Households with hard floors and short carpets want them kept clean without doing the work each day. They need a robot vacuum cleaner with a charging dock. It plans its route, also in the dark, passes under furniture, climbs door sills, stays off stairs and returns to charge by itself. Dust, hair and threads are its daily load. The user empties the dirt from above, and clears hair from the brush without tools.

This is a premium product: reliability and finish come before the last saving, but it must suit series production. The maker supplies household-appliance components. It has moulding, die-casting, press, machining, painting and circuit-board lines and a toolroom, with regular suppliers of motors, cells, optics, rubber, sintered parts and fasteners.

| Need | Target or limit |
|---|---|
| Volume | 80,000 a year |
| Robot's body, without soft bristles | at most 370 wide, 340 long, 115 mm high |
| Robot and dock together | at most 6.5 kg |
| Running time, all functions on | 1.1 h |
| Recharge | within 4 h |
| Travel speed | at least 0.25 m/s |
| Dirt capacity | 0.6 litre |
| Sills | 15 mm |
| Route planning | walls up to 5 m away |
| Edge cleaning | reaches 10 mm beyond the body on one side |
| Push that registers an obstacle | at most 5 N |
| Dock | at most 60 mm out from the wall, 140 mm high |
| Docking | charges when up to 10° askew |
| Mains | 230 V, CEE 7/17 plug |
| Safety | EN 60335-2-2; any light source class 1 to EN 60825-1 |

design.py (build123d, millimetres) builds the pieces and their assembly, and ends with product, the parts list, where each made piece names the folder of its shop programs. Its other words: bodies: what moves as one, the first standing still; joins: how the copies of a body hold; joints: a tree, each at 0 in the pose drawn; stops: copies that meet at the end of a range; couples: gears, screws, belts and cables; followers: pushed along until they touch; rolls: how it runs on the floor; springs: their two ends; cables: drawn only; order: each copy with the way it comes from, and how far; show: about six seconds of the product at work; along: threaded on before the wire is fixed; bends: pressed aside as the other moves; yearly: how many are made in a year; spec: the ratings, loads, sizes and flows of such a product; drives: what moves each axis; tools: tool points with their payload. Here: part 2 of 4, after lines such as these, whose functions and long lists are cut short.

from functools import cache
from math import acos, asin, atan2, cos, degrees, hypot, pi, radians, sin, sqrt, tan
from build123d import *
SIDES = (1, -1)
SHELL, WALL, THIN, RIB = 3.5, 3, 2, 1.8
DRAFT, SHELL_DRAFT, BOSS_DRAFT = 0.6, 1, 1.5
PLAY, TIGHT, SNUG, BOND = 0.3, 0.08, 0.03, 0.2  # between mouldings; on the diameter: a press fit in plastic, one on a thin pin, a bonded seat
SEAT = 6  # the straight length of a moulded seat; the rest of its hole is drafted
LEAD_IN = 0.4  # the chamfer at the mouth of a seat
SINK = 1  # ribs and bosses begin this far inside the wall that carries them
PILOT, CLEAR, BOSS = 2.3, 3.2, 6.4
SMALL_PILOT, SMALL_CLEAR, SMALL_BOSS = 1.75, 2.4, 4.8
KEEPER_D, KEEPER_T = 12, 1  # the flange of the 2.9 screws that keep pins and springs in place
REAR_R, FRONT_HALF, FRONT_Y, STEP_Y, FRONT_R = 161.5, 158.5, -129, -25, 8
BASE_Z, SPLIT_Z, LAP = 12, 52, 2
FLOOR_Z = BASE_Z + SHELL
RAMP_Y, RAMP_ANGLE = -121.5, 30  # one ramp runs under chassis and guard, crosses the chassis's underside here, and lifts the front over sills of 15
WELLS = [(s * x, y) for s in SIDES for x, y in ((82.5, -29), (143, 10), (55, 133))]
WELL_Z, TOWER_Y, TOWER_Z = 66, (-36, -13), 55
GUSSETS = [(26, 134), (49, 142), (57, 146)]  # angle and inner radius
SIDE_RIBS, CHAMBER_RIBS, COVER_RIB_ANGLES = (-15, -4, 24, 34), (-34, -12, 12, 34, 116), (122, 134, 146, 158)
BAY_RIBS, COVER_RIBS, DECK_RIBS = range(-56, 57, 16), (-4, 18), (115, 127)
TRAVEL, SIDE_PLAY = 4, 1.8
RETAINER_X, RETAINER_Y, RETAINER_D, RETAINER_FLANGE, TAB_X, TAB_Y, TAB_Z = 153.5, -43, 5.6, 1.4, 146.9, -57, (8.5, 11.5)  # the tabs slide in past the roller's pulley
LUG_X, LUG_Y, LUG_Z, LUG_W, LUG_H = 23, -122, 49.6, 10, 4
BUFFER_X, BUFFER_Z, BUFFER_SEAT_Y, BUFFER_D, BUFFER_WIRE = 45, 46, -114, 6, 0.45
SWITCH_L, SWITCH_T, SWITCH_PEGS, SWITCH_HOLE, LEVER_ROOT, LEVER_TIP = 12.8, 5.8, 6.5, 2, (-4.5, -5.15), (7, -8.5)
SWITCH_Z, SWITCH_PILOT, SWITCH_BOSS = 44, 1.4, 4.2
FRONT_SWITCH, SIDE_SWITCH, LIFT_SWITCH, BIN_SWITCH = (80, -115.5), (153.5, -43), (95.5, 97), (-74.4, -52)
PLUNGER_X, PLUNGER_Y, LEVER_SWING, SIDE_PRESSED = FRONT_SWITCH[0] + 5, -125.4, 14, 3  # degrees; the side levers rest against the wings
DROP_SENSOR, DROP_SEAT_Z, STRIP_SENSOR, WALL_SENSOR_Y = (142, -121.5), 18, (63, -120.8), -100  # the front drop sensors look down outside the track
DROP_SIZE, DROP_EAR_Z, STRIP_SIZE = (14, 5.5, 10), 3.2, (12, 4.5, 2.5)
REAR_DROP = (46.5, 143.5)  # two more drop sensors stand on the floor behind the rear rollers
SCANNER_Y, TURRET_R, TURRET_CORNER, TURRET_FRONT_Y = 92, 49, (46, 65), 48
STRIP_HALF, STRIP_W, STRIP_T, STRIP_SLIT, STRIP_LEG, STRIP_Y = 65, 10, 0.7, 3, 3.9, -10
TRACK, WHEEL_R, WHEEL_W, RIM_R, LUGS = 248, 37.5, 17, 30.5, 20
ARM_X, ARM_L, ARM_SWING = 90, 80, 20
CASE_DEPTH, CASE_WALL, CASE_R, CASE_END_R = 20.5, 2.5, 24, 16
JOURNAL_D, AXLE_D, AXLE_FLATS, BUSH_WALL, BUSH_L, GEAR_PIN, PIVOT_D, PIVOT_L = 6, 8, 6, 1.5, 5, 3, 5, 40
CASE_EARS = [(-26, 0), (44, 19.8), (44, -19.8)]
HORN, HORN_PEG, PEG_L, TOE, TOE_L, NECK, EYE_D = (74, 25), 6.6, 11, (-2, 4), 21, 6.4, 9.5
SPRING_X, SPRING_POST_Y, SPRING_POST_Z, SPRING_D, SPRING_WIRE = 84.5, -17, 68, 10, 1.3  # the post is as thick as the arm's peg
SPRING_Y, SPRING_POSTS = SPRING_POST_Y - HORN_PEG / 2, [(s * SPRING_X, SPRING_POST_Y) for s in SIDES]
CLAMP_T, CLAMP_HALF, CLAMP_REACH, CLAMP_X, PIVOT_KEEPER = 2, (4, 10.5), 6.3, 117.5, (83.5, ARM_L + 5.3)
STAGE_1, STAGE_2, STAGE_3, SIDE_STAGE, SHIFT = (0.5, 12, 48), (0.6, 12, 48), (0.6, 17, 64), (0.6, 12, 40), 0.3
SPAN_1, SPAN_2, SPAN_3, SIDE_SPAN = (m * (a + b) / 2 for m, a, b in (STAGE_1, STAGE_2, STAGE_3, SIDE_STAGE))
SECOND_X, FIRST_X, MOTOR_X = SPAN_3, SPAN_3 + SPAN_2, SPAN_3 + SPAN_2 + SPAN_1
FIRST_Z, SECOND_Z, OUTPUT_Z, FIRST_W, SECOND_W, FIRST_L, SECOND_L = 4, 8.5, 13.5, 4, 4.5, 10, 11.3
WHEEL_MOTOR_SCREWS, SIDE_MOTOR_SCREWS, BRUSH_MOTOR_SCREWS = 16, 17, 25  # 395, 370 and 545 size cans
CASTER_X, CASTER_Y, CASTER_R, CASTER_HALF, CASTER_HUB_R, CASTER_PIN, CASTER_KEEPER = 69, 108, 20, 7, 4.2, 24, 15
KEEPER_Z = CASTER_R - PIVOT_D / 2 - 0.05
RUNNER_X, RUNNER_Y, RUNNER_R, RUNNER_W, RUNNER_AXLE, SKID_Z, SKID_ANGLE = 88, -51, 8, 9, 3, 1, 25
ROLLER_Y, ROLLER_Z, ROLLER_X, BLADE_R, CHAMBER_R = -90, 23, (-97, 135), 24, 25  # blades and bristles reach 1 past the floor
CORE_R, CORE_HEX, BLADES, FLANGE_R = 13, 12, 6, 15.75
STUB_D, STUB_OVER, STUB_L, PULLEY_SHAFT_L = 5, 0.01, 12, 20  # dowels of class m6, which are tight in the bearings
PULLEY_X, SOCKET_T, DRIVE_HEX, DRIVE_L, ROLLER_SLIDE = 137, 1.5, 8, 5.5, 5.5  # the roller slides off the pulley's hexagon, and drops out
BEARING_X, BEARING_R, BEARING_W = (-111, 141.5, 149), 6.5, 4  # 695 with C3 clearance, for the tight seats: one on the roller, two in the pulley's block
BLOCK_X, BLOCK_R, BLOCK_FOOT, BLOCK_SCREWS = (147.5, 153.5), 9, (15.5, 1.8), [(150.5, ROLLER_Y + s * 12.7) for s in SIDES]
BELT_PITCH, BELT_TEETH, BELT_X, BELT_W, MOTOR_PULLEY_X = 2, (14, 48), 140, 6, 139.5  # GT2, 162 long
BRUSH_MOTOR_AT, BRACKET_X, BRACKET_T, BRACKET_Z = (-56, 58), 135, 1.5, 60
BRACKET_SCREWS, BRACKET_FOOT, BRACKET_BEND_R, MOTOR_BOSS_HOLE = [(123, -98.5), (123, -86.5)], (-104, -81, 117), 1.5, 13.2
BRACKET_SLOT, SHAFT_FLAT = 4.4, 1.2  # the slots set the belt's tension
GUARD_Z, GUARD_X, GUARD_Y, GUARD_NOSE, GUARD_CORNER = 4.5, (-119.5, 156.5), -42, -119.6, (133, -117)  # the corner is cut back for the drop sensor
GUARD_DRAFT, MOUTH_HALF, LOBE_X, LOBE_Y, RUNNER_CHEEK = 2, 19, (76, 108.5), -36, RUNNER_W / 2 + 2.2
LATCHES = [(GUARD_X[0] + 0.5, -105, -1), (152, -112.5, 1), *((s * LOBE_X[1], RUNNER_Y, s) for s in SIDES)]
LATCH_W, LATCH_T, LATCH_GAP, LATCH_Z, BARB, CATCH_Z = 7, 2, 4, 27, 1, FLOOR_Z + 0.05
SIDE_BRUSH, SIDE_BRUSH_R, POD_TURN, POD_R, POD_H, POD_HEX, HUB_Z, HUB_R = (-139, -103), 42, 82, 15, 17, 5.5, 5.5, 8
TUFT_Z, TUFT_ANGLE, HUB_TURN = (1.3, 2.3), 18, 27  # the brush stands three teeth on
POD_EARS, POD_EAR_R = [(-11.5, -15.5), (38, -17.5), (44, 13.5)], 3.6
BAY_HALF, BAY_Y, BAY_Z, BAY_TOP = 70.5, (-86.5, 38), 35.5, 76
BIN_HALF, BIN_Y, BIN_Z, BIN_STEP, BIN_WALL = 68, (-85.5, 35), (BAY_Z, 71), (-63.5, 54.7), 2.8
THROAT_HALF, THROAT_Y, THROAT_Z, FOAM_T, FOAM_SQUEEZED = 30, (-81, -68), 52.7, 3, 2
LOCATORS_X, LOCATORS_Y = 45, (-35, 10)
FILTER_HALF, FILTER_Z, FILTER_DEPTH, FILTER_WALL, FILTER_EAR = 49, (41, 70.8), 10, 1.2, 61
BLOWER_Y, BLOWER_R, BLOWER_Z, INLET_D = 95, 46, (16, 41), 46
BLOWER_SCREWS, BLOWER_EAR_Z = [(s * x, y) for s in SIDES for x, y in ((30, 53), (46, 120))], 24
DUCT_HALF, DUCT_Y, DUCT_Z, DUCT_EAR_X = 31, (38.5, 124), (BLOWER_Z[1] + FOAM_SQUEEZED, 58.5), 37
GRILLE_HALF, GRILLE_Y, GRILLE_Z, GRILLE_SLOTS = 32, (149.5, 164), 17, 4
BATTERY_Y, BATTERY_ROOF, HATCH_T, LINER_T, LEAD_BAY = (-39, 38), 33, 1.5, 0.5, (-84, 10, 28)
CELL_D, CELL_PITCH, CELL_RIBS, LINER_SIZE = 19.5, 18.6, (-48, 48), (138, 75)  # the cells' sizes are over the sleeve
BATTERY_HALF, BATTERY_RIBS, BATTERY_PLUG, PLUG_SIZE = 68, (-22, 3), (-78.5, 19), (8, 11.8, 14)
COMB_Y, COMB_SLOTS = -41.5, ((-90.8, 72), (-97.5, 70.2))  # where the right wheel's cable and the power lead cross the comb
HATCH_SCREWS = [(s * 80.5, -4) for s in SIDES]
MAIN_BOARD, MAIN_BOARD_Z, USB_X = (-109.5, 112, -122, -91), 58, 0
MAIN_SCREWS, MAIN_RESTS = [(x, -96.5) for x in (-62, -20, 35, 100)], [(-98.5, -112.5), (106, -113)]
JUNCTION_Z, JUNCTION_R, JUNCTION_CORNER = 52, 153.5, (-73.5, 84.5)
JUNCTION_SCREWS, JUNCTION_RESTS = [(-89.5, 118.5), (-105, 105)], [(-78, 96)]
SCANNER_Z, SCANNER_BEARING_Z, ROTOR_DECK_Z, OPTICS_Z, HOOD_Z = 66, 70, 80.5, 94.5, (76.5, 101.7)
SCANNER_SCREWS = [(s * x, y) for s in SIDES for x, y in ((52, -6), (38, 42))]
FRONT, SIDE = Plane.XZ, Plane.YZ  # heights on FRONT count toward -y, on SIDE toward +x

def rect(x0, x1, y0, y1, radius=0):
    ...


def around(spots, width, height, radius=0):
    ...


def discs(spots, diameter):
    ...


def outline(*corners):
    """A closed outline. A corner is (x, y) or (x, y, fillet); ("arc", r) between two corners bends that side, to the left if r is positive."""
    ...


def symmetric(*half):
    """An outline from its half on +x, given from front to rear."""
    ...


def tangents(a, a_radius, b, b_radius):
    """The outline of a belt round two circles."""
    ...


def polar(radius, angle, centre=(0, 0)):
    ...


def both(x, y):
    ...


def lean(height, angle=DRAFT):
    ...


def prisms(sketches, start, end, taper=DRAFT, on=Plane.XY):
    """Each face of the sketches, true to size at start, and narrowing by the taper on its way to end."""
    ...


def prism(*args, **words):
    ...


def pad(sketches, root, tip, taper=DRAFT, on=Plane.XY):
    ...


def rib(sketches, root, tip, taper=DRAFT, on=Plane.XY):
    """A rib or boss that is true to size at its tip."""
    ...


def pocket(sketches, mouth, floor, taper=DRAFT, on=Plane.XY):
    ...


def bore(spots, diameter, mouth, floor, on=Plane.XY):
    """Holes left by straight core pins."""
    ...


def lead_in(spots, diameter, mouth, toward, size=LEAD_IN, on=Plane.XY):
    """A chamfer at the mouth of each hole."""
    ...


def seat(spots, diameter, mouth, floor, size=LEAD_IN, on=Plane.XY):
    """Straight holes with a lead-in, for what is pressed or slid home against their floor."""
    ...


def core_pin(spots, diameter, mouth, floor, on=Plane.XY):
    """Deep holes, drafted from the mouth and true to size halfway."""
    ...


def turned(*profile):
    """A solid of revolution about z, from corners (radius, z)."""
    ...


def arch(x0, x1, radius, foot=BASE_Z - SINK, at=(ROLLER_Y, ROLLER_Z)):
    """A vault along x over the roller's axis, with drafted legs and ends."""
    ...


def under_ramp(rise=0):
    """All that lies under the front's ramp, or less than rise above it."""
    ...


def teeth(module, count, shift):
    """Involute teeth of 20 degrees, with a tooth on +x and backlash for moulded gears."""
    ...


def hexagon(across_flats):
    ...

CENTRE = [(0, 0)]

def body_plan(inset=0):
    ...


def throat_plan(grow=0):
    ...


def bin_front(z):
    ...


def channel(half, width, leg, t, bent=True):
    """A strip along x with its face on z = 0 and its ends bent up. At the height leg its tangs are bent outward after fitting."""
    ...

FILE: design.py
def make_dock_strip():
    """A leaf of 0.7 N/mm or more: the robot backs about 1.5 into the strips, which then press with 1 N each."""
    return channel(STRIP_HALF, STRIP_W, STRIP_LEG, STRIP_T)


# ---------------------------------------------------------------- chassis

PIVOT_Z, PIVOT_X = WHEEL_R + PIVOT_D / 2, CLAMP_X + 1.5 - PIVOT_L
PIVOT_CHEEKS = (ARM_X + CASE_DEPTH + CASE_WALL + 0.5, ARM_X - 0.5 - WALL, PIVOT_X - SINK)
CLAMP_SCREWS = [(s * CLAMP_X, ARM_L + way * CLAMP_REACH) for s in SIDES for way in SIDES]
CASTER_KEEPERS = [(s * CASTER_X + way * CASTER_KEEPER, CASTER_Y) for s in SIDES for way in SIDES]
POD_SCREWS = [polar(hypot(x, y), degrees(atan2(y, x)) + POD_TURN, SIDE_BRUSH) for x, y in POD_EARS]
SCANNER_POSTS = [(x, SCANNER_Y + y) for x, y in SCANNER_SCREWS]
FRONT_SCREWS, FRONT_PEGS = (both(FRONT_SWITCH[0] + s * SWITCH_PEGS / 2, FRONT_SWITCH[1]) for s in SIDES)
SIDE_SCREWS, SIDE_PEGS = (both(SIDE_SWITCH[0], SIDE_SWITCH[1] + s * SWITCH_PEGS / 2) for s in SIDES)
LIFT_SCREWS, LIFT_PEGS = (both(LIFT_SWITCH[0] + s * SWITCH_PEGS / 2, LIFT_SWITCH[1]) for s in SIDES)
BIN_SCREWS, BIN_PEGS = ([(BIN_SWITCH[0], BIN_SWITCH[1] + s * SWITCH_PEGS / 2)] for s in SIDES)
SWITCH_SCREWS = FRONT_SCREWS + SIDE_SCREWS + BIN_SCREWS


def trough(x0, x1, y, z, radius, way=1):
    """A half-round seat along x that opens upward (way 1) or downward."""
    knee, reach = polar(radius, -DRAFT), 2 * radius
    mouth = knee[0] + lean(reach - knee[1])
    return prism(outline((y + mouth, z + way * reach), (y - mouth, z + way * reach), (y - knee[0], z + way * knee[1]), ("arc", way * radius), (y, z - way * radius),
                         ("arc", way * radius), (y + knee[0], z + way * knee[1])), x0, x1, 0, SIDE)


def wall_notches():
    """Open-topped notches in the outer wall: springs, plungers, lugs, side switches, wall sensor and grille."""
    front = lambda x, half: rect(x - half, x + half, FRONT_Y - 2, FRONT_Y + SHELL + 2)
    side = lambda s, y0, y1: rect(s * (FRONT_HALF - SHELL - 1), s * (FRONT_HALF + 2), y0, y1)
    top = SPLIT_Z + LAP + 1
    return [*prisms([front(s * x, 5) for s in SIDES for x in (BUFFER_X, PLUNGER_X)], BUFFER_Z - 4, top, -DRAFT),
            *prisms([front(s * LUG_X, LUG_W / 2 + SIDE_PLAY + PLAY) for s in SIDES], LUG_Z - LUG_H / 2 - PLAY, top, -DRAFT),
            *prisms([*(side(s, SIDE_SWITCH[1] - 8, SIDE_SWITCH[1] + 9) for s in SIDES), side(-1, WALL_SENSOR_Y - 8.1, WALL_SENSOR_Y + 8.1)], SWITCH_Z, top, -DRAFT),
            prism(rect(-GRILLE_HALF, GRILLE_HALF, REAR_R - 9, REAR_R + 2), GRILLE_Z, top, -DRAFT)]


def brush_room():
    """The chamber, long enough for the roller to slide; the recess for the pulley's flange, and the slot for the free end's bearing."""
    end, bearing = ROLLER_X[0] - THIN - ROLLER_SLIDE - PLAY, BEARING_X[0]
    return [arch(end, PULLEY_X + PLAY, CHAMBER_R), arch(ROLLER_X[1], BELT_X + 1, FLANGE_R + 0.5), arch(bearing, ROLLER_X[0], 4.5),
            arch(bearing - ROLLER_SLIDE - PLAY, bearing + BEARING_W + PLAY, BEARING_R + 0.1)]


def caster_room():
    """The rear rollers' pins lie in arches that open to the floor, so their load presses them home. A flanged screw at each end keeps them from dropping out."""
    vaults = [arch(x - half, x + half, radius, at=(y, CASTER_R)) for x, y in both(CASTER_X, CASTER_Y) for half, radius in ((CASTER_PIN / 2 + PLAY, PIVOT_D / 2), (CASTER_HALF + PLAY, CASTER_HUB_R + 0.5))]
    return vaults + prisms(discs(CASTER_KEEPERS, KEEPER_D + 2 * PLAY), KEEPER_Z, BASE_Z - SINK, -DRAFT)


def latch_plan(spot, inner, outer, play=0):
    """A strip as wide as the latch, between two distances from its outer face."""
    x, y, way = spot
    return rect(x + way * inner, x + way * outer, y - LATCH_W / 2 - play, y + LATCH_W / 2 + play)


def floor_openings():
    return [*(rect(s * (ARM_X - 1.5), s * (TRACK / 2), -32, 70, 3) + rect(s * (TRACK / 2 - 10), s * (TRACK / 2 + 11), -39, 45, 3) for s in SIDES),
            *around(both(CASTER_X, CASTER_Y), 12, 2 * CASTER_R + 1, 2), *around(both(RUNNER_X, RUNNER_Y), RUNNER_W + 1, 2 * RUNNER_R - 1.4, 1),
            discs([SIDE_BRUSH], 15), *(latch_plan(spot, -2 * LATCH_T - LATCH_GAP - 0.5, 0.2, 0.4) for spot in LATCHES),
            rect(BELT_X - 0.2, BLOCK_X[0] - 0.1, ROLLER_Y - FLANGE_R - 0.7, ROLLER_Y + MOUTH_HALF)]


@cache
def make_chassis():
    root, under = FLOOR_Z - SINK, BASE_Z - SINK
    with BuildPart() as chassis:
        # The tub, a ridge that carries the ramp on to the guard, and the lip that laps under the cover
        pad(body_plan(), SPLIT_Z, BASE_Z, SHELL_DRAFT)
        fillet([e for e in chassis.edges().group_by(Axis.Z)[0] if e.length > 30 or e.center().Y < STEP_Y - 5], 2.5)
        pad(rect(GUARD_X[0], GUARD_CORNER[0], RAMP_Y - 1, GUARD_NOSE - 0.2), BASE_Z + SINK, BASE_Z - THIN)
        pad(body_plan(SHELL / 2 + 0.2), SPLIT_Z, SPLIT_Z + LAP, SHELL_DRAFT)
        add(prism(body_plan(SHELL), SPLIT_Z, FLOOR_Z, SHELL_DRAFT) + prism(body_plan(SHELL), SPLIT_Z, SPLIT_Z + LAP, 0) - under_ramp(WALL), mode=Mode.SUBTRACT)
        pocket(around(both(*STRIP_SENSOR), STRIP_SIZE[0] + PLAY, STRIP_SIZE[1] + PLAY), FLOOR_Z + WALL, FLOOR_Z)
        rib([rect(x - 10, x + 10, FRONT_Y + WALL, y + DROP_SIZE[1] / 2) for x, y in both(*DROP_SENSOR)], root, DROP_SEAT_Z)
        # The bin's bay over the battery's pocket
        rib(rect(-BAY_HALF - WALL, BAY_HALF + WALL, BAY_Y[0] - WALL, BAY_Y[1] + WALL, 5), root, BAY_TOP)
        pocket(rect(-BAY_HALF, BAY_HALF, *BAY_Y, 2.5), BAY_Z, BAY_TOP, -DRAFT)
        pocket(rect(-BAY_HALF, BAY_HALF, BAY_Y[0], BATTERY_Y[0] - WALL, 2.5), BAY_Z, FLOOR_Z)
        rib([rect(x - 1, x + 1, BIN_STEP[0] - 4, BATTERY_Y[0] - 2) for x in BAY_RIBS], root, BAY_Z - PLAY)
        rib(rect(-BAY_HALF - SINK, BAY_HALF + SINK, BIN_STEP[0] - 4, ROLLER_Y + CHAMBER_R + WALL + PLAY), root, BAY_Z - PLAY)
        pocket(rect(-60, 60, BAY_Y[0] - WALL - 2, BAY_Y[0] + 2), 70, BAY_TOP, -DRAFT)
        pocket(rect(USB_X - 7, USB_X + 7, BAY_Y[0] - WALL - 2, BAY_Y[0] + 2), MAIN_BOARD_Z - 1, BAY_TOP, -DRAFT)
        pocket(rect(-FILTER_HALF - 6.3, FILTER_HALF + 6.3, BAY_Y[1] - 1, BAY_Y[1] + WALL + 2), BAY_Z, BAY_TOP, -DRAFT)
        rib(rect(LEAD_BAY[0] - 2.5, -BAY_HALF - SINK, LEAD_BAY[1] - 2.5, LEAD_BAY[2] + 2.5, 3), root, BAY_Z)
        # Ribs with ramps centre the bin. Two short ones hold its foot back against the filter's seal, and leave it free to swing out.
        flank, land = BIN_HALF + 0.1, [(bin_front(z) - 0.05, z) for z in (48, BIN_STEP[1] + 2.3)]
        for s in SIDES:
            pad(outline((BAY_Y[0] - SINK, 48), *land, (BAY_Y[0] - SINK, 64)), s * LOCATORS_X, s * (LOCATORS_X + RIB), 0, SIDE)
            for y in LOCATORS_Y:
                pad(outline((s * (BAY_HALF + SINK), BAY_Z - SINK), (s * (flank - lean(25)), BAY_Z - SINK), (s * flank, 60), (s * (BAY_HALF + SINK), 69.5)), -y, -y - RIB, 0, FRONT)
        # The brush chamber with its throat, and the tower for the free end's bearing
        add([arch(ROLLER_X[0] - THIN - ROLLER_SLIDE - PLAY - WALL, BELT_X - 0.4, CHAMBER_R + WALL, root), arch(BEARING_X[0] - ROLLER_SLIDE - WALL, ROLLER_X[0], BEARING_R + WALL, root)])
        rib(throat_plan(WALL), ROLLER_Z + 4, THROAT_Z)
        # Two ledges bridge the opening for the bearing block's foot.
        rib([rect(BLOCK_X[0] + 0.2, FRONT_HALF - WALL, ROLLER_Y + s * (BLOCK_R + 0.6), ROLLER_Y + s * (BLOCK_FOOT[0] + WALL)) for s in SIDES], root, FLOOR_Z + THIN)
        # Wells, posts and bosses
        add([*prisms(discs(WELLS, 11.5), WELL_Z, root, -DRAFT), *prisms(discs(SCANNER_POSTS, 9), SCANNER_Z, root, -DRAFT),
             *prisms(discs(BLOWER_SCREWS, BOSS), BLOWER_EAR_Z, root, -DRAFT), *prisms(discs(POD_SCREWS, BOSS), FLOOR_Z + POD_H - THIN, root, -DRAFT),
             *prisms(discs(HATCH_SCREWS + both(RETAINER_X, RETAINER_Y), BOSS), FLOOR_Z + 8, root, -DRAFT), *prisms(discs(BLOCK_SCREWS, SMALL_BOSS), FLOOR_Z + 10, FLOOR_Z + SINK, -DRAFT),
             *prisms(discs(MAIN_SCREWS, BOSS), MAIN_BOARD_Z, 44, -DRAFT), *prisms(discs(BRACKET_SCREWS, BOSS), BRACKET_Z, 44, -DRAFT)])
        # Saddles and end walls for the arms' pivots; arches and keepers' bosses for the rear rollers' pins
        for s in SIDES:
            cheeks = [rect(s * x, s * (x + WALL), ARM_L - CLAMP_REACH, ARM_L + CLAMP_REACH) for x in PIVOT_CHEEKS]
            ends = [rect(s * x, s * (x + RIB), ARM_L - CLAMP_REACH, ARM_L + CLAMP_REACH) for x in (PIVOT_X - 0.5 - RIB, PIVOT_X + PIVOT_L + 0.8)]
            saddles = prisms(cheeks + ends + [discs([(s * PIVOT_KEEPER[0], PIVOT_KEEPER[1]), *(spot for spot in CLAMP_SCREWS if s * spot[0] > 0)], BOSS)], PIVOT_Z, root, -DRAFT)
            add([saddle - trough(s * (PIVOT_X - PLAY), s * (PIVOT_X + PIVOT_L), ARM_L, WHEEL_R, PIVOT_D / 2) for saddle in saddles])
            add([arch(*sorted((s * CASTER_X + way * (CASTER_HALF + PLAY), s * CASTER_X + way * CASTER_KEEPER)), PIVOT_D / 2 + WALL, root, (CASTER_Y, CASTER_R)) for way in SIDES])
        rib(discs(CASTER_KEEPERS, KEEPER_D + 4.6), root, KEEPER_Z + 2.4)
        rib(discs(CASTER_KEEPERS, BOSS), root, KEEPER_Z + 11)
        # The ledge for each arm's toe, the spring's post on its tower, and a fence round the wheel. A stay ties the post to the well, and the spring's loop lies on it.
        stop = ARM_L + TOE[1] * cos(radians(ARM_SWING)) + TOE_L * sin(radians(ARM_SWING))
        for s in SIDES:
            x0, x1 = s * (ARM_X + 14), s * (ARM_X + CASE_DEPTH + 1)
            add([prism(rect(x0, x1, stop - 0.04, stop + WALL), FLOOR_Z, FLOOR_Z + 6),
                 *(prism(outline((stop + SINK, root), (stop + 12, root), (stop + SINK, FLOOR_Z + 6)), x, x + way * THIN, 0, SIDE) for x, way in ((x0 + s * PLAY, s), (x1 - s * PLAY, -s))),
                 prism(discs([(s * SPRING_X, SPRING_POST_Y)], HORN_PEG), SPRING_POST_Z, TOWER_Z - SINK, -DRAFT),
                 prism(rect(s * SPRING_X - THIN / 2, s * SPRING_X + THIN / 2, WELLS[0][1] + 4, SPRING_Y + SINK), WHEEL_R + HORN[1] - SPRING_WIRE / 2, TOWER_Z - SINK, -DRAFT),
                 prism(rect(s * (BAY_HALF + 1.5), s * (ARM_X - 1.2), *TOWER_Y), TOWER_Z, root, -DRAFT),
                 prism(rect(s * (ARM_X - 4.4), s * (ARM_X - 1.9), TOWER_Y[1] - SINK, BAY_Y[1] + 2.5) + rect(s * (BAY_HALF + 1), s * (ARM_X - 1.9), BAY_Y[1], BAY_Y[1] + 2.5), TOWER_Z, root, -DRAFT),
                 prism(rect(s * (TRACK / 2 + 13), s * WELLS[1][0], WELLS[1][1] - 5, WELLS[1][1] + 5), SPLIT_Z - 1, root, -DRAFT),
                 prism(rect(s * (ARM_X + 3), s * (TRACK / 2 + 13.5), -41.5, -39.7) + rect(s * (TRACK / 2 + 11.7), s * (TRACK / 2 + 13.5), -41.5, -30), 36, root, -DRAFT),
                 prism(rect(s * (TRACK / 2 + 11.6), s * (TRACK / 2 + 13.8), -33, 48) + rect(s * (ARM_X + 25.5), s * (TRACK / 2 + 13.8), 45.8, 48), SPLIT_Z, root, -DRAFT),
                 *prisms([rect(s * (TRACK / 2 + 13), s * (sqrt(REAR_R ** 2 - max(y, 0) ** 2) - 2.5), y - 0.8, y + 0.8) for y in SIDE_RIBS], SPLIT_Z - 6, root, -DRAFT)])
        # A comb keeps two cables from the right wheel
        add(prism(rect(COMB_SLOTS[1][0] - 4.5, COMB_SLOTS[0][0] + 4.5, COMB_Y - 0.4, COMB_Y + RIB + 0.4), 75, root, -DRAFT)
            - [prism(around([(x, COMB_Y)], 4, 8), z - 2, BAY_TOP, -DRAFT) for x, z in COMB_SLOTS])
        # Gussets along the wall, a collar round the blower, ribs over the chamber, and the grille's guides
        rib([Rot(0, 0, 90 + s * (90 - a)) * rect(start, REAR_R - 2.8, -0.8, 0.8) for s in SIDES for a, start in GUSSETS], root, SPLIT_Z - 6)
        rib(discs([(0, BLOWER_Y)], 2 * BLOWER_R + 6.4) - discs([(0, BLOWER_Y)], 2 * BLOWER_R + 2.4) - rect(-42, 42, BLOWER_Y, REAR_R), root, BLOWER_EAR_Z - 4)
        rib([rect(x - 0.8, x + 0.8, FRONT_Y + 2.8, BAY_Y[0] - 1.5) for x in CHAMBER_RIBS], root, SPLIT_Z - 0.5)
        rib([rect(s * (GRILLE_HALF + 1), s * (GRILLE_HALF + 5), y0, y1) for s in SIDES for y0, y1 in ((GRILLE_Y[0] - 2.3, GRILLE_Y[0] - 0.5), (GRILLE_Y[0] + 2.5, REAR_R - 5.8))], root, 36)
        # The brush motor's cradle, the bumper springs' seats, and rests for the main board
        add(prism(rect(112, 114, BRUSH_MOTOR_AT[0] - 9, BRUSH_MOTOR_AT[0] + 9), 44, root, -DRAFT) - prism(discs([BRUSH_MOTOR_AT], 36.5), 100, 120, 0, SIDE))
        rib([rect(x - 6, x + 6, BUFFER_SEAT_Y, BUFFER_SEAT_Y + RIB) + rect(x - 6, x - 4.2, BUFFER_SEAT_Y - 3, BUFFER_SEAT_Y + 1) + rect(x + 4.2, x + 6, BUFFER_SEAT_Y - 3, BUFFER_SEAT_Y + 1)
             for x in (BUFFER_X, -BUFFER_X)], 29, MAIN_BOARD_Z)
        rib(around(MAIN_RESTS, RIB, 8), 29, MAIN_BOARD_Z)
        rib([discs(JUNCTION_SCREWS, BOSS), *around(JUNCTION_RESTS, RIB, 5)], root, JUNCTION_Z)
        # Pedestals and pegs for the switches
        rib(discs(FRONT_PEGS + FRONT_SCREWS, 4), 27, SWITCH_Z)
        rib(around([BIN_SWITCH], SWITCH_BOSS, SWITCH_PEGS + SWITCH_BOSS), root, SWITCH_Z)
        for spots, width in ((SIDE_PEGS, 2.3), (SIDE_SCREWS, SWITCH_BOSS)):
            rib([rect(x - 2.5 * s, x + 3.5 * s, y - width / 2, y + width / 2) for s, (x, y) in zip(SIDES, spots)], root, SWITCH_Z)
        rib(discs(LIFT_SCREWS, SWITCH_BOSS), BASE_Z + SINK, BASE_Z - 3, 10)
        add(wall_notches(), mode=Mode.SUBTRACT)
        pocket(rect(BIN_SWITCH[0] - 3, 1 - BAY_HALF, BIN_SWITCH[1] - 9, BIN_SWITCH[1] + 9), SWITCH_Z, BAY_TOP + 1, -DRAFT)
        add([p for spots, z in ((FRONT_PEGS + SIDE_PEGS + BIN_PEGS, SWITCH_Z), (LIFT_PEGS, FLOOR_Z)) for p in prisms(discs(spots, SWITCH_HOLE - 0.1), z, z + 4)])
        # Upper halves of the front rollers' bearings
        for x, y in both(RUNNER_X, RUNNER_Y):
            add([p - trough(x - 10, x + 10, y, RUNNER_R, RUNNER_AXLE / 2 + 0.1, -1) for p in prisms(around([(x + s * RUNNER_CHEEK, y) for s in SIDES], 2.8, 7), RUNNER_R, BASE_Z + SINK, -DRAFT)])
        # Cored from below
        add([under_ramp(), *brush_room(), *caster_room()], mode=Mode.SUBTRACT)
        pocket(rect(-BAY_HALF, BAY_HALF, *BATTERY_Y, 2) + rect(LEAD_BAY[0], 0, *LEAD_BAY[1:], 2), BASE_Z, BATTERY_ROOF)
        rib([rect(s * (BATTERY_HALF + PLAY), s * (BAY_HALF + SINK), y - RIB / 2, y + RIB / 2) for s in SIDES for y in BATTERY_RIBS], BATTERY_ROOF + SINK, FLOOR_Z)
        rib([rect(x - RIB / 2, x + RIB / 2, sum(BATTERY_Y) / 2 + s * (1.5 * CELL_PITCH + CELL_D / 2 + 0.2), y + s * SINK) for x in CELL_RIBS for s, y in zip(SIDES, BATTERY_Y[::-1])], BATTERY_ROOF + SINK, FLOOR_Z)
        pocket(throat_plan(), THROAT_Z, ROLLER_Z, -DRAFT)
        add([*prisms(discs(WELLS, 7.6), BASE_Z, WELL_Z - 2.5), *prisms(discs(SCANNER_POSTS, 5.6), BASE_Z, SCANNER_Z - 12),
             *prisms([rect(s * (BAY_HALF + WALL), s * (ARM_X - 3.2), TOWER_Y[0] + 2.2, TOWER_Y[1] - 2.6, 1) for s in SIDES], BASE_Z, TOWER_Z - 2.5)], mode=Mode.SUBTRACT)
        pocket(around([BATTERY_PLUG], PLUG_SIZE[0] + 1, PLUG_SIZE[1] + 1, 1), BAY_Z, BATTERY_ROOF, 0)
        pocket(floor_openings(), under, FLOOR_Z + 0.2, 0)
        pocket(rect(BLOCK_X[0] - SINK, BLOCK_X[1] + 0.1, ROLLER_Y - BLOCK_FOOT[0] - 0.1, ROLLER_Y + BLOCK_FOOT[0] + 0.1), FLOOR_Z, under, -DRAFT)
        pocket(around(both(*DROP_SENSOR) + both(*REAR_DROP), DROP_SIZE[0] + BOND, DROP_SIZE[1] + BOND), under, DROP_SEAT_Z, 0)
        # Holes
        holes = [(WELLS, CLEAR, WELL_Z, WELL_Z - 3), (SCANNER_POSTS, PILOT, SCANNER_Z, SCANNER_Z - 10), (BLOWER_SCREWS, PILOT, BLOWER_EAR_Z, FLOOR_Z),
                 (POD_SCREWS, PILOT, FLOOR_Z + POD_H, FLOOR_Z), (HATCH_SCREWS + both(RETAINER_X, RETAINER_Y), PILOT, BASE_Z, FLOOR_Z + 6),
                 (MAIN_SCREWS, PILOT, MAIN_BOARD_Z, MAIN_BOARD_Z - 8.8), (BRACKET_SCREWS, PILOT, BRACKET_Z, BRACKET_Z - 9),
                 (JUNCTION_SCREWS, PILOT, JUNCTION_Z, JUNCTION_Z - 12), (SWITCH_SCREWS, SWITCH_PILOT, SWITCH_Z, SWITCH_Z - 5), (LIFT_SCREWS, SWITCH_PILOT, FLOOR_Z, FLOOR_Z - 5),
                 (CLAMP_SCREWS + both(*PIVOT_KEEPER), PILOT, PIVOT_Z, PIVOT_Z - 13), (CASTER_KEEPERS, PILOT, KEEPER_Z, KEEPER_Z + 11), (BLOCK_SCREWS, SMALL_PILOT, FLOOR_Z, FLOOR_Z + 8.5),
                 (SPRING_POSTS, PILOT, SPRING_POST_Z, TOWER_Z)]
        add([p for spots, size, mouth, floor in holes for p in prisms(discs(spots, size + lean(abs(mouth - floor))), mouth, floor)], mode=Mode.SUBTRACT)
    return chassis.part


def hatch_corners():
    (x, y), half, (front, rear), lead = HATCH_SCREWS[0], BAY_HALF + 2.5, (BATTERY_Y[0] - 2.5, BATTERY_Y[1] + 2.5), LEAD_BAY[2] + 2.5
    return [(half, front, 4), (half, y - 7, 2), (x + 6, y - 7, 5), (x + 6, y + 7, 5), (half, y + 7, 2), (half, rear, 4),
            (-half, rear, 4), (-half, lead, 2), (-x - 6, lead, 4), (-x - 6, y - 7, 5), (-half, y - 7, 2), (-half, front, 4)]


def make_battery_hatch():
    """A steel plate, which shields the cells from sills."""
    with BuildPart() as hatch:
        pad(outline(*hatch_corners()), 0, HATCH_T, 0)
        bore(HATCH_SCREWS, CLEAR, 0, HATCH_T)
    return hatch.part


def make_battery_liner():
    """Insulates the cells from the steel."""
    with BuildPart() as liner:
        with BuildSketch():
            RectangleRounded(*LINER_SIZE, 4)
        extrude(amount=LINER_T)
    return liner.part


def make_axle_clamp():
    """Bridges the outer end of an arm's pivot, between two screws."""
    with BuildPart() as clamp:
        with BuildSketch():
            RectangleRounded(2 * CLAMP_HALF[0], 2 * CLAMP_HALF[1], 1.5)
            with GridLocations(0, 2 * CLAMP_REACH, 1, 2):
                Circle(CLEAR / 2, mode=Mode.SUBTRACT)
        extrude(amount=CLAMP_T)
    return clamp.part


def spoked(radius, half, hub_radius, hub_half, bore_radius, rim=2.2, web=1):
    """A small wheel, cored from both sides."""
    inner = radius - rim
    side = [(bore_radius, hub_half), (hub_radius, hub_half), (hub_radius + lean(hub_half, 1), web), (inner - lean(half, 1), web), (inner, half), (radius - 0.6, half), (radius - 0.1, half - 1)]
    return turned(*side, (radius, 0), *((r, -z) for r, z in reversed(side)))


def make_rear_roller():
    with BuildPart() as roller:
        add(spoked(CASTER_R, 5, CASTER_HUB_R, CASTER_HALF, PIVOT_D / 2 + 0.12))
    return roller.part


def make_front_roller():
    with BuildPart() as roller:
        add(spoked(RUNNER_R, RUNNER_W / 2, 1.9, RUNNER_W / 2 + 0.5, 0, 1.6, 0.8))
        Cylinder(RUNNER_AXLE / 2, RUNNER_W + 7)
    return roller.part


# ---------------------------------------------------------------- wheel arms

def case_plan(inset=0):
    return tangents((0, 0), CASE_R - inset, (MOTOR_X, 0), CASE_END_R - inset)


def case_outline():
    """Case, screw ears and the pivot's eye."""
    ears = [tangents((x, y), SMALL_BOSS / 2 + 0.3, (x * 0.88, y * 0.8), SMALL_BOSS / 2 + 0.3) for x, y in CASE_EARS]
    return case_plan() + ears + rect(MOTOR_X, ARM_L, -NECK / 2, NECK / 2) + discs([(ARM_L, 0)], EYE_D)


GEAR_PINS = [(SECOND_X, 0), (FIRST_X, 0)]
PIN_Z, PIN_L = 1.5, 20


@cache
def make_left_arm_case():
    with BuildPart() as case:
        pad(case_outline(), CASE_DEPTH, 0)
        pad([rect(ARM_L + TOE[0], ARM_L + TOE[1], -TOE_L, -WALL), outline((ARM_L - 3, 3), (ARM_L + 3.5, 3), (HORN[0] + 3, HORN[1]), (HORN[0] - 2, HORN[1])), discs([HORN], 8)], CASE_DEPTH, 0)
        pad(outline((MOTOR_X, 0), (MOTOR_X, -11), (ARM_L, 3 - TOE_L), (ARM_L, 0)), CASE_DEPTH, CASE_DEPTH - CASE_WALL)  # this web braces the toe
        pocket(case_plan(CASE_WALL), CASE_DEPTH, CASE_WALL)
        pad(discs([HORN], HORN_PEG), 0, -PEG_L)  # the spring's hook lies round this peg
        sleeve = JOURNAL_D + 2 * BUSH_WALL
        for spot, size, top in (((0, 0), sleeve + 4, SINK + BUSH_L), (GEAR_PINS[0], 6.5, SECOND_Z - 0.2), (GEAR_PINS[1], 6.5, FIRST_Z - 0.2)):
            rib(discs([spot], size), SINK, top)
        pad(discs(CENTRE, sleeve + 4), 0, -SINK, 10)
        seat(CENTRE, sleeve - TIGHT, SINK + BUSH_L, SINK)
        for spot, top in zip(GEAR_PINS, (SECOND_Z, FIRST_Z)):
            seat([spot], GEAR_PIN - SNUG, top - 0.2, PIN_Z, 0.3)
        bore([(MOTOR_X, 0)], 10.2, 0, CASE_WALL)
        bore([(MOTOR_X, s * WHEEL_MOTOR_SCREWS / 2) for s in SIDES], 2.7, 0, CASE_WALL)
        core_pin(CASE_EARS, SMALL_PILOT, CASE_DEPTH, CASE_DEPTH - 9)
        for mouth in (0, CASE_DEPTH):
            pocket([discs([(ARM_L, 0)], PIVOT_D + 0.15), discs([(ARM_L - 6, 0)], 2.4)], CASE_DEPTH / 2, mouth, -DRAFT)  # the pivot's eye, and a core in the neck
        lead_in([(ARM_L, 0)], PIVOT_D + 0.35, 0, CASE_DEPTH)
        core_pin([HORN], PILOT, -PEG_L, 0)
        core_pin([HORN], 4.2, CASE_DEPTH, CASE_WALL)
    return case.part


def make_right_arm_case():
    with BuildPart() as case:
        add(make_left_arm_case())
        mirror(about=Plane.XZ, mode=Mode.REPLACE)
    return case.part


OUTER_BUSH_Z = OUTPUT_Z + 6.3


def make_arm_lid():
    mouth, size = OUTER_BUSH_Z - CASE_DEPTH, AXLE_D + 2 * BUSH_WALL
    with BuildPart() as lid:
        pad(case_outline(), 0, CASE_WALL)
        pad(case_plan(CASE_WALL + 0.15) - case_plan(CASE_WALL + 1.15), 0, -1.5, 0)
        pad(discs(CENTRE, size + 4), 0, mouth, 0)
        pad(discs(CENTRE, size + 4), CASE_WALL, mouth + BUSH_L + 0.9, 0)
        seat(CENTRE, size - TIGHT, mouth, mouth + BUSH_L)
        bore(CENTRE, AXLE_D + 1, mouth, mouth + BUSH_L + 1)  # the bush lies between this shoulder and the gear
        for spot, gear_top in zip(GEAR_PINS, (SECOND_Z + SECOND_L, FIRST_Z + FIRST_L)):
            rib(discs([spot], 6.5), SINK, gear_top + 0.2 - CASE_DEPTH)
            seat([spot], GEAR_PIN + 0.05, gear_top + 0.2 - CASE_DEPTH, PIN_Z + PIN_L + 0.1 - CASE_DEPTH, 0.6)
        bore(CASE_EARS, SMALL_CLEAR, 0, CASE_WALL)
        bore([(ARM_L, 0)], PIVOT_D + 0.2, 0, CASE_WALL)
    return lid.part


def cluster(driven, driving, width, length):
    """A wheel with the next stage's pinion on it."""
    extrude(teeth(driven[0], driven[2], -SHIFT), width)
    extrude(Pos(0, 0, width) * teeth(driving[0], driving[1], SHIFT), length - width)


def make_first_gear():
    """The fast stage is moulded, and runs quietly."""
    module, _, count = STAGE_1
    with BuildPart() as gear:
        cluster(STAGE_1, STAGE_2, FIRST_W, FIRST_L)
        pocket(discs(CENTRE, module * (count - 3) - 3.5) - discs(CENTRE, 6.5), 0, FIRST_W - THIN, 0)
        for mouth in (0, FIRST_L):
            pocket(discs(CENTRE, GEAR_PIN + 0.15), FIRST_W, mouth, -DRAFT)
            lead_in(CENTRE, GEAR_PIN + 0.2, mouth, FIRST_W, 0.3)
    return gear.part


def make_second_gear():
    """The slow stages take the knocks at sills and are sintered; this gear is of oiled bronze, and is its own bearing."""
    with BuildPart() as gear:
        cluster(STAGE_2, STAGE_3, SECOND_W, SECOND_L)
        seat(CENTRE, GEAR_PIN + 0.12, 0, SECOND_L, 0.3)
    return gear.part


OUTPUT_HUB = (SINK + BUSH_L + 0.2, OUTER_BUSH_Z - 0.2)

def make_output_gear():
    module, _, count = STAGE_3
    low, high = (z - OUTPUT_Z for z in OUTPUT_HUB)
    with BuildPart() as gear:
        extrude(teeth(module, count, -SHIFT), high)
        pad(discs(CENTRE, 11), 0, low, 0)
        seat(CENTRE, JOURNAL_D - 0.02, high, low)
    return gear.part


WHEEL_Z = TRACK / 2 - ARM_X
AXLE_Z, AXLE_L, FLAT_L, AXLE_TAP, AXLE_CHAMFER, WHEEL_HUB = 1.5, 37, 12.5, 8, 0.5, (-7.5, 6.5)
WHEEL_PLAY = 0.12  # over the axle's diameter and its flats: the wheel slides on by hand
JOURNAL_L = OUTPUT_HUB[1] - AXLE_Z


def make_axle():
    """The output gear is pressed up to the shoulder, and two flats drive the wheel. The knurl under the gear is drawn plain"""
    with BuildPart() as axle:
        pad(discs(CENTRE, JOURNAL_D), 0, JOURNAL_L, 0)
        pad(discs(CENTRE, AXLE_D), JOURNAL_L, AXLE_L, 0)
        chamfer([axle.edges().sort_by(Axis.Z)[end] for end in (0, -1)], AXLE_CHAMFER)
        pocket([rect(s * AXLE_FLATS / 2, s * AXLE_D, -AXLE_D, AXLE_D) for s in SIDES], AXLE_L, AXLE_L - FLAT_L, 0)
        add(turned((0, AXLE_L), (1.5, AXLE_L), (1.5, AXLE_L - AXLE_TAP), (1.25, AXLE_L - AXLE_TAP), (1.25, AXLE_L - AXLE_TAP - 1.5), (0, AXLE_L - AXLE_TAP - 2.25)), mode=Mode.SUBTRACT)
    return axle.part


def axle_section(grow):
    return discs(CENTRE, AXLE_D + 2 * grow) & around(CENTRE, AXLE_FLATS + 2 * grow, 2 * AXLE_D)[0]


@cache
def make_wheel_rim():
    """The M3 screw clamps the floor of the hub against the axle's end."""
    half, floor = WHEEL_W / 2, AXLE_Z + AXLE_L - WHEEL_Z
    inner = RIM_R - WALL
    side = [(0, 1.5), (inner - lean(half, 1), 1.5), (inner, half), (RIM_R - lean(half, 1), half), (RIM_R, 1.5), (RIM_R + 1.2, 1.2)]
    with BuildPart() as rim:
        add(turned(*side, *((r, -z) for r, z in reversed(side))))
        for tip in WHEEL_HUB:
            rib(discs(CENTRE, 13.5), 0, tip)
            rib([Rot(0, 0, 60 * k) * rect(5.5, inner + 0.8, -0.9, 0.9) for k in range(6)], 0, tip * 0.85)
        pocket(axle_section(WHEEL_PLAY / 2), floor - SEAT, floor, 0)
        pocket(axle_section(WHEEL_PLAY / 2), floor - SEAT, WHEEL_HUB[0], -DRAFT)
        pocket(axle_section(0.1 + LEAD_IN), WHEEL_HUB[0], WHEEL_HUB[0] + 2 * LEAD_IN, 45)
        bore(CENTRE, CLEAR, floor, WHEEL_HUB[1])
    return rim.part


@cache
def make_tyre():
    half, carcass, pitch = WHEEL_W / 2, WHEEL_R - 2.2, 360 / LUGS
    lug = outline(polar(carcass - 1, -6), polar(WHEEL_R, -5), ("arc", WHEEL_R), polar(WHEEL_R, 5), polar(carcass - 1, 6))
    with BuildPart() as tyre:
        add(turned((RIM_R - 0.5, -half), (carcass - 0.2, -half), (carcass, 0), (carcass - 0.2, half), (RIM_R - 0.5, half)))
        for way, turn in ((1, 0), (-1, pitch / 2)):
            pad([Rot(0, 0, turn + pitch * k) * lug for k in range(LUGS)], 0, way * half)
        add(make_wheel_rim(), mode=Mode.SUBTRACT)
    return tyre.part


# ---------------------------------------------------------------- roller brush

ROLLER_L = ROLLER_X[1] - ROLLER_X[0]
BELT_R = [BELT_PITCH * n / (2 * pi) - 0.25 for n in BELT_TEETH]


def tee(grow, tip):
    """The foot and web of a blade, or the slot for them."""
    foot, web, low, high = 2.1 + grow, 0.75 + grow, CORE_R - 3.9 - grow, CORE_R - 1.9 + grow
    return outline((low, -foot), (high, -foot), (high, -web), (tip, -web), (tip, web), (high, web), (high, foot), (low, foot))


def make_roller_core():
    with BuildPart() as core:
        with BuildSketch():
            Circle(CORE_R)
            add(hexagon(CORE_HEX), mode=Mode.SUBTRACT)
            with PolarLocations(0, BLADES, 30):
                add(tee(0.08, CORE_R + 1), mode=Mode.SUBTRACT)
        extrude(amount=ROLLER_L)
    return core.part


def make_roller_blade():
    with BuildPart() as blade:
        extrude(tee(0, BLADE_R), ROLLER_L - 0.4)
    return blade.part


def roller_end(thickness):
    """A flange, and the hexagon that is pressed into the core."""
    pad(discs(CENTRE, 2 * FLANGE_R), 0, thickness, 0)
    pad(hexagon(CORE_HEX + 0.04), 0, -SEAT, 0)
    pad(hexagon(CORE_HEX + 0.04), -SEAT, -SEAT - 1, 25)


def make_roller_cap():
    """The free end: its hub holds the stub for the bearing."""
    tip = ROLLER_X[0] - BEARING_X[0]
    hub = tip - BEARING_W
    with BuildPart() as cap:
        roller_end(THIN)
        pocket(discs(CENTRE, 8.5), -SEAT - 1, 0)
        rib(discs(CENTRE, STUB_D + 2.6), THIN, hub, BOSS_DRAFT)
        seat(CENTRE, STUB_D - TIGHT, hub, tip - STUB_L, 0.3)
    return cap.part


def make_roller_socket():
    """The driven end slides onto the pulley's hexagon."""
    with BuildPart() as socket:
        roller_end(SOCKET_T)
        pocket(hexagon(DRIVE_HEX + 0.25), SOCKET_T, -SEAT - 1)
        pocket(hexagon(DRIVE_HEX + 1.45), SOCKET_T, SOCKET_T - 0.6, 45)
    return socket.part


def pulley_teeth(radius, count):
    """GT2 belt grooves."""
    with BuildSketch() as sketch:
        Circle(radius)
        with PolarLocations(radius - 0.2, count):
            Circle(0.56, mode=Mode.SUBTRACT)
    return sketch.sketch


def make_roller_pulley():
    """Stays in the robot with its belt when the roller is taken out."""
    hub = BEARING_X[1] - PULLEY_X
    with BuildPart() as pulley:
        pad(discs(CENTRE, 2 * FLANGE_R), 0, THIN, 0)
        extrude(Pos(0, 0, THIN) * (pulley_teeth(BELT_R[1], BELT_TEETH[1]) - discs(CENTRE, 2 * BELT_R[1] - 5)), BELT_X + BELT_W + 0.5 - PULLEY_X - THIN)
        rib(discs(CENTRE, STUB_D + 2.6), THIN, hub, BOSS_DRAFT)
        pad(hexagon(DRIVE_HEX), 0, -DRIVE_L)
        chamfer(pulley.edges().group_by(Axis.Z)[0], 0.6)
        seat(CENTRE, STUB_D - TIGHT, hub, BEARING_X[2] + BEARING_W - PULLEY_SHAFT_L - PULLEY_X, 0.3)
    return pulley.part


def make_bearing_block():
    """Comes up through the floor, which locates its foot. Its snout reaches into the pulley, and a shoulder lies between its two bearings."""
    (x0, x1), (half, foot), axis = BLOCK_X, BLOCK_FOOT, [(ROLLER_Y, ROLLER_Z)]
    snout = BEARING_X[1] - LEAD_IN
    with BuildPart() as block:
        pad(rect(x0, x1, ROLLER_Y - half, ROLLER_Y + half, 1.5), FLOOR_Z, FLOOR_Z - foot, 0)
        add(arch(x0, x1, BLOCK_R, FLOOR_Z))
        pad(discs(axis, 2 * BLOCK_R - 0.4), x0 + SINK, snout, on=SIDE)
        seat(axis, 2 * BEARING_R - TIGHT, snout, BEARING_X[1] + BEARING_W, on=SIDE)
        seat(axis, 2 * BEARING_R - TIGHT, x1, BEARING_X[2], 0.6, SIDE)
        bore(axis, 2 * BEARING_R - 2.4, snout, x1, SIDE)
        bore(BLOCK_SCREWS, SMALL_CLEAR, FLOOR_Z, FLOOR_Z - foot)
    return block.part


def make_motor_pulley():
    """Pressed on until the shaft meets the floor of its bore."""
    size, floor = BRUSH_MOTOR[4] - TIGHT, BRACKET_X + BRUSH_MOTOR[5] - MOTOR_PULLEY_X
    section = lambda grow: discs(CENTRE, size + 2 * grow) - rect(SHAFT_FLAT + grow, 5, -5, 5)
    with BuildPart() as pulley:
        extrude(pulley_teeth(BELT_R[0], BELT_TEETH[0]), BELT_W + 1)
        pad(discs(CENTRE, 12), BELT_W + 1, floor + 1.2, 0)
        pocket(section(0), 0, floor, 0)
        pocket(section(LEAD_IN), 0, LEAD_IN, 45)
    return pulley.part


def bracket_corners():
    """The upright of the motor's bracket, as (y, z, fillet), from the front of its foot round to the rear of it."""
    (y, z), (y0, y1, _) = BRUSH_MOTOR_AT, BRACKET_FOOT
    low = BRACKET_Z + BRACKET_T + BRACKET_BEND_R
    return [(y0, low), (y0, z + 16, 3), (y + 18, z + 16, 6), (y + 18, z - 10, 6), (y1 + 5, z - 10, 3), (y1 + 5, low + 2, 1), (y1, low + 2, 1), (y1, low)]


def bracket_holes():
    y, z = BRUSH_MOTOR_AT
    return [(y + s * BRUSH_MOTOR_SCREWS / 2, z) for s in SIDES]


def make_motor_bracket():
    y0, y1, tip = BRACKET_FOOT
    outer, low = BRACKET_X + BRACKET_T, BRACKET_Z + BRACKET_T + BRACKET_BEND_R
    with BuildPart() as bracket:
        pad(outline(*bracket_corners()), BRACKET_X, outer, 0, SIDE)
        pad(outline((tip, BRACKET_Z), (outer - BRACKET_T - BRACKET_BEND_R, BRACKET_Z), ("arc", BRACKET_T + BRACKET_BEND_R), (outer, low), (BRACKET_X, low), ("arc", -BRACKET_BEND_R),
                    (BRACKET_X - BRACKET_BEND_R, BRACKET_Z + BRACKET_T), (tip, BRACKET_Z + BRACKET_T)), -y0, -y1, 0, FRONT)
        bore([BRUSH_MOTOR_AT], MOTOR_BOSS_HOLE, BRACKET_X, outer, SIDE)  # 540 motor: boss 13, two M3 at 25
        bore(bracket_holes(), CLEAR, BRACKET_X, outer, SIDE)
        pocket(around(BRACKET_SCREWS, CLEAR, BRACKET_SLOT, 1.5), BRACKET_Z, BRACKET_Z + BRACKET_T, 0)
    return bracket.part


def guard_plan(inset=0):
    """It reaches back in two lobes under the front rollers."""
    x0, x1, nose, back, rear = GUARD_X[0] + inset, GUARD_X[1] - inset, GUARD_NOSE + inset, ROLLER_Y + CHAMBER_R + WALL - inset, GUARD_Y - inset
    inner, outer, lobe, corner_x, corner_y, radius = LOBE_X[0] + inset, LOBE_X[1] - inset, LOBE_Y - inset, GUARD_CORNER[0] - inset, GUARD_CORNER[1] + inset, 3.8 - inset
    lobes = [(outer, back), (outer, lobe, radius), (inner, lobe, radius), (inner, rear)]
    return outline((x0, nose), (corner_x, nose), (corner_x, corner_y), (x1, corner_y), (x1, back, radius), *lobes, *((-x, *rest) for x, *rest in reversed(lobes)), (x0, back, radius))


def latch(x, y, way):
    """A hairpin whose free leg carries a square barb and ends as a thumb tab. Pressed in with 3 N, it lets go."""
    foot, bend, span = GUARD_Z, LATCH_Z - LATCH_T, 2 * LATCH_T + LATCH_GAP
    slope = lean(bend - foot)
    section = [(-span - slope, foot), (-span + LATCH_T - slope, foot), (-span + LATCH_T, bend, 1.5), (-LATCH_T - slope, bend, 1.5), (-LATCH_T, foot), (-lean(CATCH_Z - foot), foot),
               (0, CATCH_Z), (BARB, CATCH_Z), (BARB, CATCH_Z + 0.5), (0, CATCH_Z + 3), (-0.2, LATCH_Z, 3.3), (-span, LATCH_Z, 3.3)]
    hairpin = prism(outline(*((x + way * u, *rest) for u, *rest in section)), -y - LATCH_W, -y + LATCH_W, 0, FRONT)
    return hairpin & prism(latch_plan((x, y, way), -span - 1, BARB + 1), foot, LATCH_Z + 1)


def make_brush_guard():
    """Its front carries on the chassis's ramp, and skids lead the front rollers over an edge. A pull draws the four latches tighter; they hold 50 N together."""
    plate, bearing = GUARD_Z + THIN, BEARING_X[0]
    run = (GUARD_Z - SKID_Z) / tan(radians(SKID_ANGLE))
    with BuildPart() as guard:
        pad(guard_plan(), BASE_Z, GUARD_Z, GUARD_DRAFT)
        add(prism(guard_plan(THIN), BASE_Z, plate, GUARD_DRAFT) - under_ramp(THIN + 0.2), mode=Mode.SUBTRACT)
        rib(around([(0, ROLLER_Y + CHAMBER_R + 1)], 2 * (LOBE_X[1] - THIN), THIN), plate - SINK, BASE_Z)
        # A cradle holds the free end's bearing up, and its back keeps the roller on its drive.
        cradle = prism(around([(bearing, ROLLER_Y)], 4.2, 11.6), ROLLER_Z - 2.5, plate - SINK, -DRAFT)
        add(cradle - [prism(discs([(ROLLER_Y, ROLLER_Z)], size), start, bearing + BEARING_W, 0, SIDE) for size, start in ((2 * BEARING_R + 0.1, bearing - PLAY), (8.6, bearing - BEARING_W))])
        for x, y in both(RUNNER_X, RUNNER_Y):
            cheeks = [(x + s * RUNNER_CHEEK, y) for s in SIDES]
            add([p - trough(x - 10, x + 10, y, RUNNER_R + 0.1, RUNNER_AXLE / 2 + 0.1) for p in prisms(around(cheeks, 2.8, 7), RUNNER_R - 0.05, plate - SINK, -DRAFT)])
            skid = prism(Pos(y, 0) * symmetric((RUNNER_R / 2, SKID_Z), (RUNNER_R / 2 + run, GUARD_Z)), x - 10, x + 10, 0, SIDE)
            add([p & skid for p in prisms(around(cheeks, THIN, 4 * RUNNER_R), GUARD_Z, 0)])
        pocket([rect(ROLLER_X[0] - PLAY, ROLLER_X[1] + PLAY, ROLLER_Y - MOUTH_HALF, ROLLER_Y + MOUTH_HALF, 1), *around(both(RUNNER_X, RUNNER_Y), RUNNER_W + 1, 2 * RUNNER_R + 0.8, 1)], GUARD_Z, BASE_Z, 0)
        pocket([latch_plan(spot, -LATCH_T - LATCH_GAP - 0.4, 6, 1.2) for spot in LATCHES], GUARD_Z, BASE_Z, -DRAFT)
        add([latch(*spot) for spot in LATCHES])
        add(under_ramp(0.2), mode=Mode.SUBTRACT)
    return guard.part


LIP_SECTION = [(0, 0), (0, -1), (5, -1), (7, -4), (8, -3.6), (6, 0)]


def make_guard_lip():
    with BuildPart() as lip:
        pad(outline(*LIP_SECTION), 0, ROLLER_L - 14, 0, SIDE)
    return lip.part


# ---------------------------------------------------------------- side brush

POD_MOTOR_X, POD_GEAR_Z, POD_PIN_L, JOURNAL, TOP_JOURNAL = SIDE_SPAN + SPAN_1, 15.5, 16, 9, 5.4
HUB_H, SOCKET_L = BASE_Z + PLAY - HUB_Z, 4.5


def pod_plan(inset=0):
    return tangents((0, 0), POD_R - inset, (POD_MOTOR_X, 0), POD_R - inset)


def pod_outline():
    return pod_plan() + [tangents((x, y), POD_EAR_R, (x * 0.8, y * 0.6), 4.5) for x, y in POD_EARS]


def make_pod_case():
    with BuildPart() as pod:
        pad(pod_plan(), POD_H, 0, SHELL_DRAFT)
        pad(pod_outline(), POD_H, POD_H - THIN, SHELL_DRAFT)
        pocket(pod_plan(RIB), POD_H, RIB)
        rib(discs(CENTRE, 12.6), SINK, 4, BOSS_DRAFT)
        rib(discs(CENTRE, 12.6), 0, -WALL, BOSS_DRAFT)
        rib(discs([(SIDE_SPAN, 0)], 6), SINK, POD_GEAR_Z - FIRST_L - 0.2, BOSS_DRAFT)
        pocket(discs(CENTRE, JOURNAL + 0.2), 4, -WALL, SHELL_DRAFT)
        lead_in(CENTRE, JOURNAL + 0.2, 4, 0, 0.3)
        seat([(SIDE_SPAN, 0)], GEAR_PIN - SNUG, POD_GEAR_Z - FIRST_L - 0.2, PIN_Z, 0.3)
        bore(POD_EARS, CLEAR, POD_H, POD_H - THIN)
    return pod.part


def make_pod_lid():
    with BuildPart() as lid:
        pad(pod_outline(), 0, THIN, 0)
        pad(pod_plan(RIB + 0.15) - pod_plan(RIB + 1.1), 0, -1.2, 0)
        under = POD_GEAR_Z + 0.2 - POD_H
        rib(discs(CENTRE, TOP_JOURNAL + 4), 0, under + 0.2, BOSS_DRAFT)
        rib(discs(CENTRE, TOP_JOURNAL + 3), THIN, THIN + 1.5, BOSS_DRAFT)
        rib(discs([(SIDE_SPAN, 0)], 6), 0, under, BOSS_DRAFT)
        seat(CENTRE, TOP_JOURNAL, under + 0.2, THIN)
        seat([(SIDE_SPAN, 0)], GEAR_PIN + 0.05, under, PIN_Z + POD_PIN_L + 0.2 - POD_H, 0.6)
        bore([(POD_MOTOR_X, 0)], 7.6, 0, THIN)
        bore(POD_EARS + [(POD_MOTOR_X, s * SIDE_MOTOR_SCREWS / 2) for s in SIDES], CLEAR, 0, THIN)
    return lid.part


def make_side_gear():
    """Wheel and shaft in one, with a socket for the brush's hexagon."""
    module, _, count = SIDE_STAGE
    tip, top = HUB_Z + HUB_H - FLOOR_Z, POD_H + THIN - 0.2
    with BuildPart() as gear:
        extrude(Pos(0, 0, 6) * teeth(module, count, -SHIFT), 4.5)
        pocket(discs(CENTRE, module * (count - 3) - 3.5) - discs(CENTRE, TOP_JOURNAL), 10.5, 7.8, 0)
        pad(discs(CENTRE, JOURNAL + 1.4), 6, 4.2, 0)
        pad(discs(CENTRE, JOURNAL), 4.2, tip, SHELL_DRAFT)
        pad(discs(CENTRE, TOP_JOURNAL), 10.5, top, SHELL_DRAFT)
        pocket(hexagon(POD_HEX + 0.06), tip, tip + SOCKET_L, SHELL_DRAFT)
        core_pin(CENTRE, SMALL_PILOT, tip + SOCKET_L, 9)
        pocket(discs(CENTRE, 2.4), top, 9)
    return gear.part


def tuft_plan():
    return outline((4, -1.5), (HUB_R + 1, -1.5), (SIDE_BRUSH_R, -4), (SIDE_BRUSH_R, 4), (HUB_R + 1, 1.5), (4, 1.5))


def tufts():
    return [Rot(0, 0, 120 * k) * tuft() for k in range(3)]


def make_side_hub():
    """Moulded round the roots of the three tufts."""
    with BuildPart() as hub:
        add(turned((SMALL_CLEAR / 2, HUB_H - THIN), (2.4, HUB_H - THIN), (2.6, 0), (HUB_R - 1.05, 0), (HUB_R - 0.05, 1), (HUB_R, TUFT_Z[1]), (HUB_R - 0.05, 3.8, 0.6), (4.6, 4.2), (4.5, HUB_H), (SMALL_CLEAR / 2, HUB_H)))
        pad(hexagon(POD_HEX) - discs(CENTRE, SMALL_CLEAR), HUB_H, HUB_H + SOCKET_L - 0.1, SHELL_DRAFT)
        add(tufts(), mode=Mode.SUBTRACT)
    return hub.part


# ---------------------------------------------------------------- air path

def duct_core():
    """The passage, drawn out toward the filter."""
    return prism(rect(THIN - DUCT_HALF, DUCT_HALF - THIN, DUCT_Z[0] + 1.6, DUCT_Z[1] - 1.6, 1), -DUCT_Y[0], THIN - DUCT_Y[1], on=FRONT)


def make_air_duct():
    flange = rect(-FILTER_HALF - 6, FILTER_HALF + 6, DUCT_Y[0] - SINK, DUCT_Y[0] + 2.2)
    with BuildPart() as duct:
        pad(symmetric((DUCT_HALF, DUCT_Y[0] + SINK), (DUCT_HALF, DUCT_Y[1], 3)), *DUCT_Z)
        pad(flange, DUCT_Z[0], FILTER_Z[1] + 2.5)
        pad(flange, DUCT_Z[0], BAY_Z + PLAY)
        pocket(rect(-BAY_HALF, BAY_HALF, 0, DUCT_Y[0]), BASE_Z, BAY_TOP, 0)
        pad(rect(-DUCT_EAR_X - 4.5, DUCT_EAR_X + 4.5, BLOWER_Y - 5, BLOWER_Y + 5, 4), DUCT_Z[0], DUCT_Z[0] + THIN)
        add(duct_core(), mode=Mode.SUBTRACT)
        bore([(0, BLOWER_Y)], INLET_D, DUCT_Z[0], DUCT_Z[0] + 4)
        bore(both(DUCT_EAR_X, BLOWER_Y), CLEAR, DUCT_Z[0], DUCT_Z[0] + THIN)
    return duct.part


SEALS = {"throat": (2 * THROAT_HALF, THROAT_Y[1] - THROAT_Y[0], 3, WALL), "filter": (2 * FILTER_HALF - 4, FILTER_Z[1] - FILTER_Z[0] - 4, 1.5, 4.5)}  # opening, its corners, band
INLET_BAND, PAD_SIZE = 6, (110, 66, 1.5)


def foam_frame(width, height, radius, band):
    with BuildPart() as seal:
        with BuildSketch():
            RectangleRounded(width + 2 * band, height + 2 * band, radius + band)
            RectangleRounded(width, height, radius, mode=Mode.SUBTRACT)
        extrude(amount=FOAM_T)
    return seal.part


def make_throat_seal():
    return foam_frame(*SEALS["throat"])


def make_filter_seal():
    return foam_frame(*SEALS["filter"])


def make_blower_seal():
    with BuildPart() as seal:
        with BuildSketch():
            Circle(INLET_D / 2 + INLET_BAND)
            Circle(INLET_D / 2, mode=Mode.SUBTRACT)
        extrude(amount=FOAM_T)
    return seal.part


def make_battery_pad():
    with BuildPart() as cushion:
        with BuildSketch():
            RectangleRounded(*PAD_SIZE[:2], 4)
        extrude(amount=PAD_SIZE[2])
    return cushion.part


def grille_plan(inset=0):
    return discs(CENTRE, 2 * (REAR_R - inset))
